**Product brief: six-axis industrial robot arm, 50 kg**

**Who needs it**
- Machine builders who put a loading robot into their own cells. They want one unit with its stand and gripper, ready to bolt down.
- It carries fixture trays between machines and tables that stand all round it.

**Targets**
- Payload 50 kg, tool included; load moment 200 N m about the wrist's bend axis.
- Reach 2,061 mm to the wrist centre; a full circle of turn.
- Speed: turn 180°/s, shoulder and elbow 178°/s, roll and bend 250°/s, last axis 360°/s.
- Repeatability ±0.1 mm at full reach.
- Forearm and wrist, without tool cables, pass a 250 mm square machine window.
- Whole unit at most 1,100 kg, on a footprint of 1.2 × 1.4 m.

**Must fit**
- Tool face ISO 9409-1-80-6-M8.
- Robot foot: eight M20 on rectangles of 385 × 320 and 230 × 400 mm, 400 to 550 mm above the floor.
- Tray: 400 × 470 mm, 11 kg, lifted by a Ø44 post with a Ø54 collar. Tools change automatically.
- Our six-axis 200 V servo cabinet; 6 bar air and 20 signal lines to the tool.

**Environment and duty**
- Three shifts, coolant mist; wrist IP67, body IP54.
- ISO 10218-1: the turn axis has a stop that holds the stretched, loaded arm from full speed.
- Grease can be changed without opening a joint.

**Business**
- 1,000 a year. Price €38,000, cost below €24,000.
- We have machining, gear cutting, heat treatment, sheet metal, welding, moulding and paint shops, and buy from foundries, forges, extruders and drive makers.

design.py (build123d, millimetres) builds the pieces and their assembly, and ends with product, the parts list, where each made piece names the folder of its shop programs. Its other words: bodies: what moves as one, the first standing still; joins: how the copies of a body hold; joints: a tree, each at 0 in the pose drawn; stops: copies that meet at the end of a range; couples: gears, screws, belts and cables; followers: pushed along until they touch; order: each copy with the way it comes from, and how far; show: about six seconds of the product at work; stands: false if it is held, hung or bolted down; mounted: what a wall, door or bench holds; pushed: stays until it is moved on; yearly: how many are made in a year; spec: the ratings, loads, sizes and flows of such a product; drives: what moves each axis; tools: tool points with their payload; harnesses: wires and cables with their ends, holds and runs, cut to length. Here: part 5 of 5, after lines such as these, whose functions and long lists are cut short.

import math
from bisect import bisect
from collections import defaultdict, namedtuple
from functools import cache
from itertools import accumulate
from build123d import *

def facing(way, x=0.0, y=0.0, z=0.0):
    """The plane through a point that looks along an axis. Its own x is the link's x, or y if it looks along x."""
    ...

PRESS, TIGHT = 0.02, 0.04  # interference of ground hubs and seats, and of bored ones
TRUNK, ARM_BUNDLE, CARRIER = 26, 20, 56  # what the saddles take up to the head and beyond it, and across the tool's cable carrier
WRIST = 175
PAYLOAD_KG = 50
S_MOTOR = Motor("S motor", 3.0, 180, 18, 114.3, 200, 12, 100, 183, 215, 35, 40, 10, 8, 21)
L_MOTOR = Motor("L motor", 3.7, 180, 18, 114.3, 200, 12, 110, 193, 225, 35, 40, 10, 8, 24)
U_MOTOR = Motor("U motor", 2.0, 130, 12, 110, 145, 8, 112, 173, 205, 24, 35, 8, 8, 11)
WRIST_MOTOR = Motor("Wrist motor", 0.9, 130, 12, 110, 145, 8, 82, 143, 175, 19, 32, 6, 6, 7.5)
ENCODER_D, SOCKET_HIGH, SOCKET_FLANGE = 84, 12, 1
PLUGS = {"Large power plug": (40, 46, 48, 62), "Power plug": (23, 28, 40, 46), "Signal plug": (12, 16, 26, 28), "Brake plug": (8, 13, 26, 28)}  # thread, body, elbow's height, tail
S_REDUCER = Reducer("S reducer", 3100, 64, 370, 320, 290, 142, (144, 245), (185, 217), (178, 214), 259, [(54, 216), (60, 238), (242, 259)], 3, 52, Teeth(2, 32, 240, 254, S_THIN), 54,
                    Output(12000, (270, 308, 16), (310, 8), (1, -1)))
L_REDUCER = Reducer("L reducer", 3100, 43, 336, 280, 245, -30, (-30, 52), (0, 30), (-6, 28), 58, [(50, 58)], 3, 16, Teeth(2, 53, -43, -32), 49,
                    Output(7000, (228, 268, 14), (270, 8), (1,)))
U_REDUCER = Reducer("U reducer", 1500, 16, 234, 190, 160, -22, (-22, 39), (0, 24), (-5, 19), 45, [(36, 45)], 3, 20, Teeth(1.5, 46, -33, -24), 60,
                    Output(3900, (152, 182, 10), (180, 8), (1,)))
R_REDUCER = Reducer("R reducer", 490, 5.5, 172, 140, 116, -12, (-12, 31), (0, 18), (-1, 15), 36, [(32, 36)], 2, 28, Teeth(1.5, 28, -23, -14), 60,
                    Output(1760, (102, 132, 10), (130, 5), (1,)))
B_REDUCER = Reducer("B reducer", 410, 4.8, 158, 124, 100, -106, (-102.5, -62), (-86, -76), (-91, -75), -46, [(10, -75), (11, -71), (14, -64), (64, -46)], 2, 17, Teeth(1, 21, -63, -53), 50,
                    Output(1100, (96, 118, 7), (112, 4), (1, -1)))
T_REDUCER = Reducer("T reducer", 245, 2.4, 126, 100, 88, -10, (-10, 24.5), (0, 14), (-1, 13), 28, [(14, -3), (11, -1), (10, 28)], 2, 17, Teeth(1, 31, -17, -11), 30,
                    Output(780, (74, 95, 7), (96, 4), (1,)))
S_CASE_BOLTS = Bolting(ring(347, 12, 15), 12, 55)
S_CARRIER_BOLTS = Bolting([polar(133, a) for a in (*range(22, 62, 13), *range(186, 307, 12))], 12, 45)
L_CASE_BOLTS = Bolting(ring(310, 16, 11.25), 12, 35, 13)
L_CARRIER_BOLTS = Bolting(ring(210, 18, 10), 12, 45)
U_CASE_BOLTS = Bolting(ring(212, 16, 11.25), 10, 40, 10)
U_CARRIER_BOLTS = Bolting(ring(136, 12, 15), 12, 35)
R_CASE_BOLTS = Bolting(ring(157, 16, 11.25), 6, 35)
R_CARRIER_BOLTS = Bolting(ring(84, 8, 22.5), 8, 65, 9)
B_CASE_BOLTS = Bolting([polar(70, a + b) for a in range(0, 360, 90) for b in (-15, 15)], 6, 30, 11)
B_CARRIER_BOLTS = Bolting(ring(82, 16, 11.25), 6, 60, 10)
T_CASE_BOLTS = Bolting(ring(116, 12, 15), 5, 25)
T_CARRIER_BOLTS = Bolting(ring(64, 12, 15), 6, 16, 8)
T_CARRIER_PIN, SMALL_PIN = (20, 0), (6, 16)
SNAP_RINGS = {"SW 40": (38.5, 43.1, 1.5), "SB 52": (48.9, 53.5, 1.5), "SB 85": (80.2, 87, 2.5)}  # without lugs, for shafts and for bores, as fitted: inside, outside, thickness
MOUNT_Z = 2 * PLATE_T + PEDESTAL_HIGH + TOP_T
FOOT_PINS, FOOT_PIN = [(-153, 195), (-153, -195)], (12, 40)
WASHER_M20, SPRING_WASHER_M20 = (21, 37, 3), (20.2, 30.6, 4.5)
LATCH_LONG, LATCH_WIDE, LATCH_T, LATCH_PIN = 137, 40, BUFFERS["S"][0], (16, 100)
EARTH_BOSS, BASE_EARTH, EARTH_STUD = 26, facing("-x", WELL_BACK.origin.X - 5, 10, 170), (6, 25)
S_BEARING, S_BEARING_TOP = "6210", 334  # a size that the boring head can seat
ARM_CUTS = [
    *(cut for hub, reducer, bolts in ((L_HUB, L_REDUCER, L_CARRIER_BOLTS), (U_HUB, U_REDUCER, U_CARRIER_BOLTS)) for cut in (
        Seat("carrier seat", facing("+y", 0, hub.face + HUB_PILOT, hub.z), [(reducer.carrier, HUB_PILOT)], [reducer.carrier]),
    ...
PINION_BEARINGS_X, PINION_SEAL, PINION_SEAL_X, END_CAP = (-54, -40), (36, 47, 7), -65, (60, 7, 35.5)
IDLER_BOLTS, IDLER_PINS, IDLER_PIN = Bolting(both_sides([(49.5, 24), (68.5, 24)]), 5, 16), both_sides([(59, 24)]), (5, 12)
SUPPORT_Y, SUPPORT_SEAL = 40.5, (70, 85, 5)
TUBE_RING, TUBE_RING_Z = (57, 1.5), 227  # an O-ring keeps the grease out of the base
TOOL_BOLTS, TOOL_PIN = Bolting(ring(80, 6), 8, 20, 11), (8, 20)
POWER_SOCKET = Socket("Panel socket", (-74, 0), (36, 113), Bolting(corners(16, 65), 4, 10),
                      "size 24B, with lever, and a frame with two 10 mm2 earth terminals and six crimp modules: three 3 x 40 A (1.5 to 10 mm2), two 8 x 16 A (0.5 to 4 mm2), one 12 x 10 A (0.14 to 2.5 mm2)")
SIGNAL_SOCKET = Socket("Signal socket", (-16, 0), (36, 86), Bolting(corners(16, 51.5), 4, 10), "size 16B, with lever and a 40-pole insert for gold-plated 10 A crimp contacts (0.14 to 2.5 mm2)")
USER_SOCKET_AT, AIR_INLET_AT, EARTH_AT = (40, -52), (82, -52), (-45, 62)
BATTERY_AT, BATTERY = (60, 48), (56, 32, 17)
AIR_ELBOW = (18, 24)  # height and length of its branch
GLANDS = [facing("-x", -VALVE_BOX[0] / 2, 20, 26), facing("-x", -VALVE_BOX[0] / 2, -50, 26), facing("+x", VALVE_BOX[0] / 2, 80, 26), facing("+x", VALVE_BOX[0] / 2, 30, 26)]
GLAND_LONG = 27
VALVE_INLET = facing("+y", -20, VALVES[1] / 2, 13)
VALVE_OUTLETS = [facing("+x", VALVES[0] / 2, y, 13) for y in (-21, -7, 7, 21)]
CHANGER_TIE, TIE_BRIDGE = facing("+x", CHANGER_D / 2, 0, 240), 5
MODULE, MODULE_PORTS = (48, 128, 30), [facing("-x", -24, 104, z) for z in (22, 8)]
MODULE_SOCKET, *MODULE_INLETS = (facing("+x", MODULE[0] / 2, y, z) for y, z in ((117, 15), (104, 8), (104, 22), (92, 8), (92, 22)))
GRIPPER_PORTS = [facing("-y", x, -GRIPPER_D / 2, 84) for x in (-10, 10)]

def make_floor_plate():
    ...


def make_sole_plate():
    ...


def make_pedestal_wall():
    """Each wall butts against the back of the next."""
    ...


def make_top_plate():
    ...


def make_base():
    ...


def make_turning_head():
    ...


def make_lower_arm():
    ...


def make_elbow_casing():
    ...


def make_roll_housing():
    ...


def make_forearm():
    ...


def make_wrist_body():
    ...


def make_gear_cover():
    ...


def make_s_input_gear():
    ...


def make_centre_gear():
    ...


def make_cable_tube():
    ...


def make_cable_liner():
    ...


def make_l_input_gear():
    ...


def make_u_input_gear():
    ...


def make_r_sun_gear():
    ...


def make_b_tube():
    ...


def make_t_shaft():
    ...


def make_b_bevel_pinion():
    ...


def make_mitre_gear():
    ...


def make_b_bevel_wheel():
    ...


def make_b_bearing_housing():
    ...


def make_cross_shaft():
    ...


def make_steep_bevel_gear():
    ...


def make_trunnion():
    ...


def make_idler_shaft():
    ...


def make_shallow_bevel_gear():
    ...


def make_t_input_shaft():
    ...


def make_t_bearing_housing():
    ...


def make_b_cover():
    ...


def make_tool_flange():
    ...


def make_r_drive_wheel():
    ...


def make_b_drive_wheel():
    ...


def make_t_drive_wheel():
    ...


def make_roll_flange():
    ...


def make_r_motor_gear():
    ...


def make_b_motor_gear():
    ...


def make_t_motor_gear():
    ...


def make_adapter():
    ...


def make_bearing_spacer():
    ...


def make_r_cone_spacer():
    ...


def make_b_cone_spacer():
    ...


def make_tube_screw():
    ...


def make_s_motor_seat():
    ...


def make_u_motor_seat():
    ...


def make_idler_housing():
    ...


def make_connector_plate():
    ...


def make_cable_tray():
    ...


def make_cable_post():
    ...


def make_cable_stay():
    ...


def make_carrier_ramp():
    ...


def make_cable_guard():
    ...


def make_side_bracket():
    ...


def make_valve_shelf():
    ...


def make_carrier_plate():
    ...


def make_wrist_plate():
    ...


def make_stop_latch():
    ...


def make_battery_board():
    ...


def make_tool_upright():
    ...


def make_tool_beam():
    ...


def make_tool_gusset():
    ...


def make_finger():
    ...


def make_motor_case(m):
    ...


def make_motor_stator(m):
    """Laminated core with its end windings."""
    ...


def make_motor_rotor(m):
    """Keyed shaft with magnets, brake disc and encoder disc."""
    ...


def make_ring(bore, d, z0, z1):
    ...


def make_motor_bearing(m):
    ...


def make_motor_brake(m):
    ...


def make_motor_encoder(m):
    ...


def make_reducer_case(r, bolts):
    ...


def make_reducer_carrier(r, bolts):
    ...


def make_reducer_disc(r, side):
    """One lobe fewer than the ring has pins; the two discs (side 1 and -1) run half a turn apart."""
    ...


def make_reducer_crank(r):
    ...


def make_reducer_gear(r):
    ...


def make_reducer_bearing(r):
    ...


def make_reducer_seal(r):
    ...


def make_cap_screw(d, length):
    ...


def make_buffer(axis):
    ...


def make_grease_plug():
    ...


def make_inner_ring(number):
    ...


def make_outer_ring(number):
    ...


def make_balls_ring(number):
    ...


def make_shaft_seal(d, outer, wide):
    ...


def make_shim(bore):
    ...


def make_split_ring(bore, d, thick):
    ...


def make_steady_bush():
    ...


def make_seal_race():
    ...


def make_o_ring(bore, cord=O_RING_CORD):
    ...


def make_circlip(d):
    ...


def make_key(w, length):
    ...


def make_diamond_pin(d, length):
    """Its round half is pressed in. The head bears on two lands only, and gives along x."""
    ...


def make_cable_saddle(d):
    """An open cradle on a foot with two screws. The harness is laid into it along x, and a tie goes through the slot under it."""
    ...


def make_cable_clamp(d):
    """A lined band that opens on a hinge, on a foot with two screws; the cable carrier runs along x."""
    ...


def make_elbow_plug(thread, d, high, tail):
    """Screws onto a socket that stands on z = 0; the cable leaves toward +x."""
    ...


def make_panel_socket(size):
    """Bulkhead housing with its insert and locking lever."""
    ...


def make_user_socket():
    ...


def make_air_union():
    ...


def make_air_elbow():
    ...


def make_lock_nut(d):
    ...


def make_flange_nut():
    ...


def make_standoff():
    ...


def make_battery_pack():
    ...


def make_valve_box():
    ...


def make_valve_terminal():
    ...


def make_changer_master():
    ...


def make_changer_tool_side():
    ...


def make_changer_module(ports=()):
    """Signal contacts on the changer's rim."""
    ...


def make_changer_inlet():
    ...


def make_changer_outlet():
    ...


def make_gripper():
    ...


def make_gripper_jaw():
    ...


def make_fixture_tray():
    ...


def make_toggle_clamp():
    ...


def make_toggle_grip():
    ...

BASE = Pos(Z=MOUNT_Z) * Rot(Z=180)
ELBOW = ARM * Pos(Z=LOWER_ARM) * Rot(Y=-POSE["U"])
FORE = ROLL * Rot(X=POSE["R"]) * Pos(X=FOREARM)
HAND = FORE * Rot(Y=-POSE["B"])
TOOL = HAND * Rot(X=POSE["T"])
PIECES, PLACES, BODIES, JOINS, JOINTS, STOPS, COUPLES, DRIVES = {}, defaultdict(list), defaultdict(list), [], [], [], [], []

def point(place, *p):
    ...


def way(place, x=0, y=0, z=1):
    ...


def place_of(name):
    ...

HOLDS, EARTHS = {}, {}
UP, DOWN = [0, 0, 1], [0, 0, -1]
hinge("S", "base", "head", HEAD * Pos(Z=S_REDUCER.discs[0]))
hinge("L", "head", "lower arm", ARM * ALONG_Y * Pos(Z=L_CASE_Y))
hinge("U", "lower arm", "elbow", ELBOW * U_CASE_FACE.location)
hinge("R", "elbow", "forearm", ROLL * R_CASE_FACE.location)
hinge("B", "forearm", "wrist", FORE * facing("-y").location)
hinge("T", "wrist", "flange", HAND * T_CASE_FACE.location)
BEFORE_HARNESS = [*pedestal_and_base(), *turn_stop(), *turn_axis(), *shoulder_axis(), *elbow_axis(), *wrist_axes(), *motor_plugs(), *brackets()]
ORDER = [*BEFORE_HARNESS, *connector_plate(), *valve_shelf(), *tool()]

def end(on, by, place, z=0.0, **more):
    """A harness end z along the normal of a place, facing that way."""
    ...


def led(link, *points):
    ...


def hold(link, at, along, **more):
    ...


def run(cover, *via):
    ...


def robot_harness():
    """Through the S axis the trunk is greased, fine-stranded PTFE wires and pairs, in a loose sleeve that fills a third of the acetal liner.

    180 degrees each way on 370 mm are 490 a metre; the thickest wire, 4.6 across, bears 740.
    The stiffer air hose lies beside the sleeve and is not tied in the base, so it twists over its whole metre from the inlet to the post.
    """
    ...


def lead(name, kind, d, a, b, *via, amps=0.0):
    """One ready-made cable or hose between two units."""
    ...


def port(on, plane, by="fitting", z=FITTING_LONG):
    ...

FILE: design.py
def tool_harness():
    """The carrier winds round the forearm as R turns, and follows B in a loop beside the wrist. From its end the lines lie in a slack loop, which winds round the changer as T turns."""
    ends = {"box": port("Valve box-1", GLANDS[2], "lead", GLAND_LONG), "signals": port("Changer inlet-1", MODULE_SOCKET, "M8 8")}
    cables = [{"kind": "8x0.14 grey robot cable", "d": 5, "from": "box", "to": "signals", "amps": 0.5}]
    for k, (outlet, inlet) in enumerate(zip(VALVE_OUTLETS, MODULE_INLETS), 1):
        ends |= {f"valve {k}": port("Valve terminal-1", outlet), f"port {k}": port("Changer inlet-1", inlet)}
        cables.append({"kind": "grey PU air hose", "d": 4, "from": f"valve {k}", "to": f"port {k}"})
    holds = {name: HOLDS[name] for name in ("shelf", "forearm", "wrist")}
    holds["changer"] = hold(place_of("Changer master-1") * CHANGER_TIE.location, (0, 0, TIE_BRIDGE + 6.5), (1, 0, 0), tie="Changer master-1")
    runs = [*([cable["from"], 215, "shelf"] for cable in cables), *(["changer", length, cable["to"]] for cable, length in zip(cables, (140, 135, 135, 120, 120))),
            run("conduit 42", "shelf", 1280, *led(ELBOW, (220, 0, 640), (300, -100, 795), (490, -128, 780), (555, -45, 600), (560, 35, 410)), "forearm"),
            run("conduit 42", "forearm", 1100, *led(FORE, (-130, -95, 80), (-40, -230, 0), (90, -310, -95), (250, -250, -85), (230, -140, 40)), "wrist"),
            run("grey spiral", "wrist", 1100, *led(HAND, (158, -130, 70), (180, -180, 130), (215, -360, 70), (230, -350, -60), (220, -150, -70),
                                                  (212, -95, 0), (213, -62, 66), (215, 0, 88), (226, 64, 64)), "changer")]
    return {"name": "Tool carrier", "ends": ends, "holds": holds, "runs": runs, "cables": cables}


def supply(name, kind, d, plug, y, length, *via, amps=0.0):
    """From the connector plate down to the floor, where it goes on to the cabinet or the air main."""
    floor = {"by": "open", "at": point(BASE, -800, y, d / 2 - MOUNT_Z), "out": way(BASE, 1, 0, 0)}
    return lead(name, kind, d, plug, floor, length, *led(BASE, *((x, y, z) for x, z in via)), amps=amps)


def cabinet_cable(name, size, d, amps):
    socket = f"{size.name}-1"
    hood = end(socket, "heavy-duty", place_of(socket), 28, exit=DOWN, keyed="its size")
    return supply(name, "black screened robot cable", d, hood, size.at[0], 860, (-440, -200), (-500, -420), amps=amps)


HARNESSES = [
    robot_harness(), tool_harness(), cabinet_cable("Power cable", POWER_SOCKET, 30, 28), cabinet_cable("Encoder cable", SIGNAL_SOCKET, 20, 1),
    supply("User cable", "black control cable, 23 cores", 10, port("User socket-2", Plane.XY, "M23", 3 + SOCKET_HIGH), USER_SOCKET_AT[0], 760, (-540, -30), (-570, -400), amps=2),
    supply("Air supply", "black PU air hose", 8, port("Air union-1", Plane.XY, z=20), AIR_INLET_AT[0], 810, (-490, -20), (-530, -400)),
    {"name": "Battery", "after": "Battery pack-1", "runs": [["pack", 85, "board"]],
     "ends": {"pack": port("Battery pack-1", facing("-x", -BATTERY[0] / 2, 0, 12), "lead", 0), "board": {"board": "Battery board-1", "ref": "J1"}},
     "wires": [["CELL_A", "pack.1", "board.1", "0.25 mm2 red", 0.01], ["GND", "pack.2", "board.2", "0.25 mm2 black", 0.01]]},
    lead("Valve box cable", "black control cable, 23 cores", 10, port("User socket-1", Plane.XY, "M23", 3 + SOCKET_HIGH), port("Valve box-1", GLANDS[0], "lead", GLAND_LONG),
         1330, *led(ELBOW, (280, 195, 135), (200, 190, -20), (55, 160, -150), (-100, 120, -125), (-265, 70, 140), (-335, 10, 380)), amps=2),
    lead("Valve hose", "black PU air hose", 8, port("Air elbow-1", facing("+y", z=AIR_ELBOW[0]), z=AIR_ELBOW[1]), port("Valve terminal-1", VALVE_INLET), 520, *led(ELBOW, (150, 255, 300), (43, 250, 400), (-100, 245, 420))),
    lead("Valve cable", "black control cable, 9 cores", 6, port("Valve terminal-1", facing("+x", 85, 0, 40), "lead", 0), port("Valve box-1", GLANDS[3], "lead", GLAND_LONG), 230, amps=1),
    *(lead(f"Gripper hose {k}", "black PU air hose", 6, port("Changer outlet-1", outlet), port("Gripper-1", inlet), 270 + 48 * k) for k, (outlet, inlet) in enumerate(zip(MODULE_PORTS, GRIPPER_PORTS), 1))]


def copies(name, piece):
    return [place * piece for place in PLACES[name]]


if __name__ == "__main__":
    assembly = Compound(children=[
        *copies("Floor plate", make_floor_plate()),  # Floor plate
        *copies("Sole plate", make_sole_plate()),  # Sole plate
        *copies("Pedestal wall", make_pedestal_wall()),  # Pedestal wall
        *copies("Top plate", make_top_plate()),  # Top plate
        *copies("Washer M20", make_ring(*WASHER_M20[:2], 0, WASHER_M20[2])),  # Washer M20
        *copies("Spring washer M20", make_split_ring(*SPRING_WASHER_M20)),  # Spring washer M20
        *copies("Screw M20x60", make_cap_screw(20, 60)),  # Screw M20x60
        *copies("Dowel 12x40", make_ring(0, 12, 0, 40)),  # Dowel 12x40
        *copies("Diamond pin 12x40", make_diamond_pin(*FOOT_PIN)),  # Diamond pin 12x40
        *copies("Base", make_base()),  # Base
        *copies("Screw M20x55", make_cap_screw(20, 55)),  # Screw M20x55
        *copies("Cable saddle 26", make_cable_saddle(TRUNK)),  # Cable saddle 26
        *copies("Stop latch", make_stop_latch()),  # Stop latch
        *copies("Buffer 60x74x60", make_buffer("S")),  # Buffer 60x74x60
        *copies("Buffer 42x80x50", make_buffer("L")),  # Buffer 42x80x50
        *copies("Buffer 28x36x50", make_buffer("U")),  # Buffer 28x36x50
        *copies("Dowel 16x100", make_ring(0, LATCH_PIN[0], 0, LATCH_PIN[1])),  # Dowel 16x100
        *copies("Screw M6x10", make_cap_screw(6, 10)),  # Screw M6x10
        *copies("S motor case", make_motor_case(S_MOTOR)),  # S motor case
        *copies("S motor rotor", make_motor_rotor(S_MOTOR)),  # S motor rotor
        *copies("S motor stator", make_motor_stator(S_MOTOR)),  # S motor stator
        *copies("S motor brake", make_motor_brake(S_MOTOR)),  # S motor brake
        *copies("S motor encoder", make_motor_encoder(S_MOTOR)),  # S motor encoder
        *copies("S motor bearing", make_motor_bearing(S_MOTOR)),  # S motor bearing
        *copies("S input gear", make_s_input_gear()),  # S input gear
        *copies("Screw M8x100", make_cap_screw(8, 100)),  # Screw M8x100
        *copies("Centre gear", make_centre_gear()),  # Centre gear
        *copies("S reducer case", make_reducer_case(S_REDUCER, S_CASE_BOLTS)),  # S reducer case
        *copies("S reducer carrier", make_reducer_carrier(S_REDUCER, S_CARRIER_BOLTS)),  # S reducer carrier
        *copies("S reducer bearing", make_reducer_bearing(S_REDUCER)),  # S reducer bearing
        *copies("S reducer seal", make_reducer_seal(S_REDUCER)),  # S reducer seal
        *copies("S reducer crank", make_reducer_crank(S_REDUCER)),  # S reducer crank
        *copies("S reducer gear", make_reducer_gear(S_REDUCER)),  # S reducer gear
        *copies("S reducer front disc", make_reducer_disc(S_REDUCER, 1)),  # S reducer front disc
        *copies("S reducer rear disc", make_reducer_disc(S_REDUCER, -1)),  # S reducer rear disc
        *copies("Cable tube", make_cable_tube()),  # Cable tube
        *copies("Cable liner", make_cable_liner()),  # Cable liner
        *copies("O-ring 57", make_o_ring(*TUBE_RING)),  # O-ring 57
        *copies("Turning head", make_turning_head()),  # Turning head
        *copies("S motor seat", make_s_motor_seat()),  # S motor seat
        *copies("Oil seal 50x72x12.5", make_shaft_seal(50, 72, 12.5)),  # Oil seal 50x72x12.5
        *copies("Screw M6x16", make_cap_screw(6, 16)),  # Screw M6x16
        *copies("Bearing 6210 inner", make_inner_ring(S_BEARING)),  # Bearing 6210 inner
        *copies("Bearing 6210 outer", make_outer_ring(S_BEARING)),  # Bearing 6210 outer
        *copies("Circlip 50", make_circlip(50)),  # Circlip 50
        *copies("Bearing 6812 inner", make_inner_ring("6812")),  # Bearing 6812 inner
        *copies("Bearing 6812 outer", make_outer_ring("6812")),  # Bearing 6812 outer
        *copies("Circlip 60", make_circlip(60)),  # Circlip 60
        *copies("O-ring 320", make_o_ring(320)),  # O-ring 320
        *copies("O-ring 315", make_o_ring(315)),  # O-ring 315
        *copies("Screw M12x55", make_cap_screw(12, 55)),  # Screw M12x55
        *copies("Screw M12x45", make_cap_screw(12, 45)),  # Screw M12x45
        *copies("Grease plug", make_grease_plug()),  # Grease plug
        *copies("L motor case", make_motor_case(L_MOTOR)),  # L motor case
        *copies("L motor rotor", make_motor_rotor(L_MOTOR)),  # L motor rotor
        *copies("L motor stator", make_motor_stator(L_MOTOR)),  # L motor stator
        *copies("L motor brake", make_motor_brake(L_MOTOR)),  # L motor brake
        *copies("L motor encoder", make_motor_encoder(L_MOTOR)),  # L motor encoder
        *copies("L motor bearing", make_motor_bearing(L_MOTOR)),  # L motor bearing
        *copies("L input gear", make_l_input_gear()),  # L input gear
        *copies("Screw M8x40", make_cap_screw(8, 40)),  # Screw M8x40
        *copies("L reducer case", make_reducer_case(L_REDUCER, L_CASE_BOLTS)),  # L reducer case
        *copies("L reducer carrier", make_reducer_carrier(L_REDUCER, L_CARRIER_BOLTS)),  # L reducer carrier
        *copies("L reducer bearing", make_reducer_bearing(L_REDUCER)),  # L reducer bearing
        *copies("L reducer seal", make_reducer_seal(L_REDUCER)),  # L reducer seal
        *copies("L reducer crank", make_reducer_crank(L_REDUCER)),  # L reducer crank
        *copies("L reducer gear", make_reducer_gear(L_REDUCER)),  # L reducer gear
        *copies("L reducer front disc", make_reducer_disc(L_REDUCER, 1)),  # L reducer front disc
        *copies("L reducer rear disc", make_reducer_disc(L_REDUCER, -1)),  # L reducer rear disc
        *copies("O-ring 280", make_o_ring(280)),  # O-ring 280
        *copies("Screw M12x35", make_cap_screw(12, 35)),  # Screw M12x35
        *copies("Lower arm", make_lower_arm()),  # Lower arm
        *copies("U motor case", make_motor_case(U_MOTOR)),  # U motor case
        *copies("U motor rotor", make_motor_rotor(U_MOTOR)),  # U motor rotor
        *copies("U motor stator", make_motor_stator(U_MOTOR)),  # U motor stator
        *copies("U motor brake", make_motor_brake(U_MOTOR)),  # U motor brake
        *copies("U motor encoder", make_motor_encoder(U_MOTOR)),  # U motor encoder
        *copies("U motor bearing", make_motor_bearing(U_MOTOR)),  # U motor bearing
        *copies("U input gear", make_u_input_gear()),  # U input gear
        *copies("Screw M8x35", make_cap_screw(8, 35)),  # Screw M8x35
        *copies("U reducer case", make_reducer_case(U_REDUCER, U_CASE_BOLTS)),  # U reducer case
        *copies("U reducer carrier", make_reducer_carrier(U_REDUCER, U_CARRIER_BOLTS)),  # U reducer carrier
        *copies("U reducer bearing", make_reducer_bearing(U_REDUCER)),  # U reducer bearing
        *copies("U reducer seal", make_reducer_seal(U_REDUCER)),  # U reducer seal
        *copies("U reducer crank", make_reducer_crank(U_REDUCER)),  # U reducer crank
        *copies("U reducer gear", make_reducer_gear(U_REDUCER)),  # U reducer gear
        *copies("U reducer front disc", make_reducer_disc(U_REDUCER, 1)),  # U reducer front disc
        *copies("U reducer rear disc", make_reducer_disc(U_REDUCER, -1)),  # U reducer rear disc
        *copies("Elbow casing", make_elbow_casing()),  # Elbow casing
        *copies("O-ring 190", make_o_ring(190)),  # O-ring 190
        *copies("Screw M10x40", make_cap_screw(10, 40)),  # Screw M10x40
        *copies("U motor seat", make_u_motor_seat()),  # U motor seat
        *copies("Oil seal 42x60x12.5", make_shaft_seal(42, 60, 12.5)),  # Oil seal 42x60x12.5
        *copies("Screw M8x55", make_cap_screw(8, 55)),  # Screw M8x55
        *copies("Roll housing", make_roll_housing()),  # Roll housing
        *copies("R sun gear", make_r_sun_gear()),  # R sun gear
        *copies("R reducer case", make_reducer_case(R_REDUCER, R_CASE_BOLTS)),  # R reducer case
        *copies("R reducer carrier", make_reducer_carrier(R_REDUCER, R_CARRIER_BOLTS)),  # R reducer carrier
        *copies("R reducer bearing", make_reducer_bearing(R_REDUCER)),  # R reducer bearing
        *copies("R reducer seal", make_reducer_seal(R_REDUCER)),  # R reducer seal
        *copies("R reducer crank", make_reducer_crank(R_REDUCER)),  # R reducer crank
        *copies("R reducer gear", make_reducer_gear(R_REDUCER)),  # R reducer gear
        *copies("R reducer front disc", make_reducer_disc(R_REDUCER, 1)),  # R reducer front disc
        *copies("R reducer rear disc", make_reducer_disc(R_REDUCER, -1)),  # R reducer rear disc
        *copies("Forearm", make_forearm()),  # Forearm
        *copies("Wrist body", make_wrist_body()),  # Wrist body
        *copies("B tube", make_b_tube()),  # B tube
        *copies("T shaft", make_t_shaft()),  # T shaft
        *copies("B bevel pinion", make_b_bevel_pinion()),  # B bevel pinion
        *copies("Mitre gear", make_mitre_gear()),  # Mitre gear
        *copies("Steady bush", make_steady_bush()),  # Steady bush
        *copies("Circlip 15", make_circlip(15)),  # Circlip 15
        *copies("Snap ring SW 40", make_split_ring(*SNAP_RINGS["SW 40"])),  # Snap ring SW 40
        *copies("Snap ring SB 52", make_split_ring(*SNAP_RINGS["SB 52"])),  # Snap ring SB 52
        *copies("Snap ring SB 85", make_split_ring(*SNAP_RINGS["SB 85"])),  # Snap ring SB 85
        *copies("Oil seal 36x47x7", make_shaft_seal(*PINION_SEAL)),  # Oil seal 36x47x7
        *copies("Oil seal 70x85x5", make_shaft_seal(*SUPPORT_SEAL)),  # Oil seal 70x85x5
        *copies("Bearing 6808 inner", make_inner_ring("6808")),  # Bearing 6808 inner
        *copies("Bearing 6808 outer", make_outer_ring("6808")),  # Bearing 6808 outer
        *copies("Oil seal 15x24x7", make_shaft_seal(15, 24 + TIGHT, 7)),  # Oil seal 15x24x7
        *copies("Bearing 6902 inner", make_inner_ring("6902")),  # Bearing 6902 inner
        *copies("Bearing 6902 outer", make_outer_ring("6902")),  # Bearing 6902 outer
        *copies("Bearing 6902 balls", make_balls_ring("6902")),  # Bearing 6902 balls
        *copies("Key 4x14", make_key(4, 14)),  # Key 4x14
        *copies("Seal race", make_seal_race()),  # Seal race
        *copies("Circlip 25", make_circlip(25)),  # Circlip 25
        *copies("Key 4x8", make_key(4, 8)),  # Key 4x8
        *copies("B bevel wheel", make_b_bevel_wheel()),  # B bevel wheel
        *copies("B bearing housing", make_b_bearing_housing()),  # B bearing housing
        *copies("B reducer case", make_reducer_case(B_REDUCER, B_CASE_BOLTS._replace(sunk=0))),  # B reducer case
        *copies("B reducer carrier", make_reducer_carrier(B_REDUCER, B_CARRIER_BOLTS)),  # B reducer carrier
        *copies("B reducer bearing", make_reducer_bearing(B_REDUCER)),  # B reducer bearing
        *copies("B reducer seal", make_reducer_seal(B_REDUCER)),  # B reducer seal
        *copies("B reducer crank", make_reducer_crank(B_REDUCER)),  # B reducer crank
        *copies("B reducer gear", make_reducer_gear(B_REDUCER)),  # B reducer gear
        *copies("B reducer front disc", make_reducer_disc(B_REDUCER, 1)),  # B reducer front disc
        *copies("B reducer rear disc", make_reducer_disc(B_REDUCER, -1)),  # B reducer rear disc
        *copies("Bearing 6905 inner", make_inner_ring("6905")),  # Bearing 6905 inner
        *copies("Bearing 6905 outer", make_outer_ring("6905")),  # Bearing 6905 outer
        *copies("Bearing 687 inner", make_inner_ring("687")),  # Bearing 687 inner
        *copies("Bearing 687 outer", make_outer_ring("687")),  # Bearing 687 outer
        *copies("Cross shaft", make_cross_shaft()),  # Cross shaft
        *copies("Steep bevel gear", make_steep_bevel_gear()),  # Steep bevel gear
        *copies("Trunnion", make_trunnion()),  # Trunnion
        *copies("Idler shaft", make_idler_shaft()),  # Idler shaft
        *copies("Shallow bevel gear", make_shallow_bevel_gear()),  # Shallow bevel gear
        *copies("Idler housing", make_idler_housing()),  # Idler housing
        *copies("Dowel 5x12", make_ring(0, 5, 0, 12)),  # Dowel 5x12
        *copies("Diamond pin 5x12", make_diamond_pin(*IDLER_PIN)),  # Diamond pin 5x12
        *copies("Dowel 6x16", make_ring(0, 6, 0, 16)),  # Dowel 6x16
        *copies("Diamond pin 6x16", make_diamond_pin(*SMALL_PIN)),  # Diamond pin 6x16
        *copies("Screw M5x16", make_cap_screw(5, 16)),  # Screw M5x16
        *copies("Bearing 6001 inner", make_inner_ring("6001")),  # Bearing 6001 inner
        *copies("Bearing 6001 outer", make_outer_ring("6001")),  # Bearing 6001 outer
        *copies("T input shaft", make_t_input_shaft()),  # T input shaft
        *copies("T bearing housing", make_t_bearing_housing()),  # T bearing housing
        *copies("T reducer case", make_reducer_case(T_REDUCER, T_CASE_BOLTS)),  # T reducer case
        *copies("T reducer carrier", make_reducer_carrier(T_REDUCER, T_CARRIER_BOLTS)),  # T reducer carrier
        *copies("T reducer bearing", make_reducer_bearing(T_REDUCER)),  # T reducer bearing
        *copies("T reducer seal", make_reducer_seal(T_REDUCER)),  # T reducer seal
        *copies("T reducer crank", make_reducer_crank(T_REDUCER)),  # T reducer crank
        *copies("T reducer gear", make_reducer_gear(T_REDUCER)),  # T reducer gear
        *copies("T reducer front disc", make_reducer_disc(T_REDUCER, 1)),  # T reducer front disc
        *copies("T reducer rear disc", make_reducer_disc(T_REDUCER, -1)),  # T reducer rear disc
        *copies("Bearing 6004 inner", make_inner_ring("6004")),  # Bearing 6004 inner
        *copies("Bearing 6004 outer", make_outer_ring("6004")),  # Bearing 6004 outer
        *copies("Circlip 20", make_circlip(20)),  # Circlip 20
        *copies("End cap", make_ring(0, END_CAP[0], 0, END_CAP[1])),  # End cap
        *copies("Screw M6x60", make_cap_screw(6, 60)),  # Screw M6x60
        *copies("B cover", make_b_cover()),  # B cover
        *copies("Screw M6x30", make_cap_screw(6, 30)),  # Screw M6x30
        *copies("Screw M4x30", make_cap_screw(4, 30)),  # Screw M4x30
        *copies("Bearing 6912 inner", make_inner_ring("6912")),  # Bearing 6912 inner
        *copies("Bearing 6912 outer", make_outer_ring("6912")),  # Bearing 6912 outer
        *copies("O-ring 100", make_o_ring(100)),  # O-ring 100
        *copies("Screw M5x25", make_cap_screw(5, 25)),  # Screw M5x25
        *copies("Gear cover", make_gear_cover()),  # Gear cover
        *copies("Screw M5x20", make_cap_screw(5, 20)),  # Screw M5x20
        *copies("Tool flange", make_tool_flange()),  # Tool flange
        *copies("R drive wheel", make_r_drive_wheel()),  # R drive wheel

        *copies("B drive wheel", make_b_drive_wheel()),  # B drive wheel
        *copies("T drive wheel", make_t_drive_wheel()),  # T drive wheel
        *copies("Roll flange", make_roll_flange()),  # Roll flange
        *copies("Shim 45", make_shim(45)),  # Shim 45
        *copies("Shim 37", make_shim(37)),  # Shim 37
        *copies("Shim 15", make_shim(15)),  # Shim 15
        *copies("Shim 12", make_shim(12)),  # Shim 12
        *copies("Bearing 32005 inner", make_inner_ring("32005")),  # Bearing 32005 inner
        *copies("Bearing 32005 outer", make_outer_ring("32005")),  # Bearing 32005 outer
        *copies("Oil seal 30x52x7", make_shaft_seal(30, 52, 7)),  # Oil seal 30x52x7
        *copies("Bearing 32913 inner", make_inner_ring("32913")),  # Bearing 32913 inner
        *copies("Bearing 32913 outer", make_outer_ring("32913")),  # Bearing 32913 outer
        *copies("Bearing 32909 inner", make_inner_ring("32909")),  # Bearing 32909 inner
        *copies("Bearing 32909 outer", make_outer_ring("32909")),  # Bearing 32909 outer
        *copies("Key 8x14", make_key(8, 14)),  # Key 8x14
        *copies("Circlip 45", make_circlip(45)),  # Circlip 45
        *copies("O-ring 140", make_o_ring(140)),  # O-ring 140
        *copies("Screw M6x35", make_cap_screw(6, 35)),  # Screw M6x35
        *copies("Screw M8x65", make_cap_screw(8, 65)),  # Screw M8x65
        *copies("Screw M8x85", make_cap_screw(8, 85)),  # Screw M8x85
        *copies("Bearing spacer", make_bearing_spacer()),  # Bearing spacer
        *copies("R cone spacer", make_r_cone_spacer()),  # R cone spacer
        *copies("B cone spacer", make_b_cone_spacer()),  # B cone spacer
        *copies("Key 4x12", make_key(4, 12)),  # Key 4x12
        *copies("Bearing 6810 inner", make_inner_ring("6810")),  # Bearing 6810 inner
        *copies("Bearing 6810 outer", make_outer_ring("6810")),  # Bearing 6810 outer
        *copies("Tube screw", make_tube_screw()),  # Tube screw
        *copies("Bearing 6003 inner", make_inner_ring("6003")),  # Bearing 6003 inner
        *copies("Bearing 6003 outer", make_outer_ring("6003")),  # Bearing 6003 outer
        *copies("Dowel 8x20", make_ring(0, 8, 0, 20)),  # Dowel 8x20
        *copies("Diamond pin 8x20", make_diamond_pin(*TOOL_PIN)),  # Diamond pin 8x20
        *copies("Screw M8x30", make_cap_screw(8, 30)),  # Screw M8x30
        *copies("Wrist motor case", make_motor_case(WRIST_MOTOR)),  # Wrist motor case
        *copies("Wrist motor rotor", make_motor_rotor(WRIST_MOTOR)),  # Wrist motor rotor
        *copies("Wrist motor stator", make_motor_stator(WRIST_MOTOR)),  # Wrist motor stator
        *copies("Wrist motor brake", make_motor_brake(WRIST_MOTOR)),  # Wrist motor brake
        *copies("Wrist motor encoder", make_motor_encoder(WRIST_MOTOR)),  # Wrist motor encoder
        *copies("Wrist motor bearing", make_motor_bearing(WRIST_MOTOR)),  # Wrist motor bearing
        *copies("R motor gear", make_r_motor_gear()),  # R motor gear
        *copies("Screw M6x20", make_cap_screw(6, 20)),  # Screw M6x20
        *copies("Screw M8x25", make_cap_screw(8, 25)),  # Screw M8x25
        *copies("B motor gear", make_b_motor_gear()),  # B motor gear
        *copies("T motor gear", make_t_motor_gear()),  # T motor gear
        *copies("Large power plug", make_elbow_plug(*PLUGS["Large power plug"])),  # Large power plug
        *copies("Signal plug", make_elbow_plug(*PLUGS["Signal plug"])),  # Signal plug
        *copies("Brake plug", make_elbow_plug(*PLUGS["Brake plug"])),  # Brake plug
        *copies("Power plug", make_elbow_plug(*PLUGS["Power plug"])),  # Power plug
        *copies("Cable tray", make_cable_tray()),  # Cable tray
        *copies("Cable post", make_cable_post()),  # Cable post
        *copies("Screw M12x25", make_cap_screw(12, 25)),  # Screw M12x25
        *copies("Cable saddle 20", make_cable_saddle(ARM_BUNDLE)),  # Cable saddle 20
        *copies("Screw M4x8", make_cap_screw(4, 8)),  # Screw M4x8
        *copies("Cable guard", make_cable_guard()),  # Cable guard
        *copies("Screw M8x16", make_cap_screw(8, 16)),  # Screw M8x16
        *copies("Side bracket", make_side_bracket()),  # Side bracket
        *copies("Lock nut M20", make_lock_nut(20)),  # Lock nut M20
        *copies("Lock nut M16", make_lock_nut(16)),  # Lock nut M16
        *copies("User socket", make_user_socket()),  # User socket
        *copies("Air elbow", make_air_elbow()),  # Air elbow
        *copies("Cable stay", make_cable_stay()),  # Cable stay
        *copies("Screw M12x20", make_cap_screw(12, 20)),  # Screw M12x20
        *copies("Carrier plate", make_carrier_plate()),  # Carrier plate
        *copies("Screw M8x20", make_cap_screw(8, 20)),  # Screw M8x20
        *copies("Cable clamp 56", make_cable_clamp(56)),  # Cable clamp 56
        *copies("Valve shelf", make_valve_shelf()),  # Valve shelf
        *copies("Valve box", make_valve_box()),  # Valve box
        *copies("Valve terminal", make_valve_terminal()),  # Valve terminal
        *copies("Carrier ramp", make_carrier_ramp()),  # Carrier ramp
        *copies("Screw M6x12", make_cap_screw(6, 12)),  # Screw M6x12
        *copies("Changer master", make_changer_master()),  # Changer master
        *copies("Changer module", make_changer_module()),  # Changer module
        *copies("Changer inlet", make_changer_inlet()),  # Changer inlet
        *copies("Changer tool side", make_changer_tool_side()),  # Changer tool side
        *copies("Changer outlet", make_changer_outlet()),  # Changer outlet
        *copies("Wrist plate", make_wrist_plate()),  # Wrist plate
        *copies("Tool gusset", make_tool_gusset()),  # Tool gusset
        *copies("Gripper", make_gripper()),  # Gripper
        *copies("Gripper jaw", make_gripper_jaw()),  # Gripper jaw
        *copies("Finger", make_finger()),  # Finger
        *copies("Screw M6x25", make_cap_screw(6, 25)),  # Screw M6x25
        *copies("Adapter", make_adapter()),  # Adapter
        *copies("Screw M8x60", make_cap_screw(8, 60)),  # Screw M8x60
        *copies("Tool upright", make_tool_upright()),  # Tool upright
        *copies("Tool beam", make_tool_beam()),  # Tool beam
        *copies("Fixture tray", make_fixture_tray()),  # Fixture tray
        *copies("Toggle clamp", make_toggle_clamp()),  # Toggle clamp
        *copies("Toggle grip", make_toggle_grip()),  # Toggle grip
        *copies("Connector plate", make_connector_plate()),  # Connector plate
        *copies("Panel socket", make_panel_socket(POWER_SOCKET)),  # Panel socket
        *copies("Signal socket", make_panel_socket(SIGNAL_SOCKET)),  # Signal socket
        *copies("Screw M4x10", make_cap_screw(4, 10)),  # Screw M4x10
        *copies("Air union", make_air_union()),  # Air union
        *copies("Standoff", make_standoff()),  # Standoff
        *copies("Battery board", make_battery_board()),  # Battery board
        *copies("Screw M3x6", make_cap_screw(3, 6)),  # Screw M3x6
        *copies("Battery pack", make_battery_pack()),  # Battery pack
        *copies("Earth stud", make_ring(0, EARTH_STUD[0], -EARTH_STUD[1], 0)),  # Earth stud
        *copies("Flange nut", make_flange_nut()),  # Flange nut
    ])

product = {
    "name": "Six-axis handling robot, 50 kg",
    "yearly": 1000,
    "pieces": PIECES,
    "bodies": dict(BODIES),
    "joins": JOINS,
    "joints": JOINTS,
    "stops": STOPS,
    "followers": [{"joint": "S latch", "between": ["Stop latch-1", "Turning head-1"], "pushed": True}],
    "couples": COUPLES,
    "drives": DRIVES,
    "tools": [{"on": "Tool flange-1", "at": point(TOOL, WRIST, 0, 0), "payload_kg": PAYLOAD_KG}],
    "harnesses": HARNESSES,
    "order": ORDER,
    "show": [
        {"move": {"L": -20, "U": 25, "B": -45}, "seconds": 1.2},
        {"move": {"S": 180, "L": -10, "U": 30, "R": 14, "B": -41, "T": -7}, "seconds": 1.8},
        {"move": {"L": 15, "U": 20, "R": 60, "B": -10, "T": -70}, "seconds": 1.2},
        {"move": {"S": 0, "L": 0, "U": 0, "R": 0, "B": 0, "T": 0}, "seconds": 2}],
    "stands": False,
    "mounted": ["Floor plate-1"],
    # 550 kg of robot; the pedestal with its plates (385 kg), valve box (5 kg) and tool with tray (25 kg) are estimates
    "spec": {"grams": 965000, "mates": [["Tool flange-1", "PCD 80"]],
             "loads": [{"on": "Tool flange-1", "newtons": round(9.81 * PAYLOAD_KG), "way": DOWN}],
             # from the inlet through the harness's hose to the elbow
             "flows": [{"of": "air", "bar": 6, "in": point(place_of("Air union-1"), 0, 0, 18), "out": point(place_of("Air elbow-1"), 0, AIR_ELBOW[1] - 2, AIR_ELBOW[0]), "bore": 4}]},
}
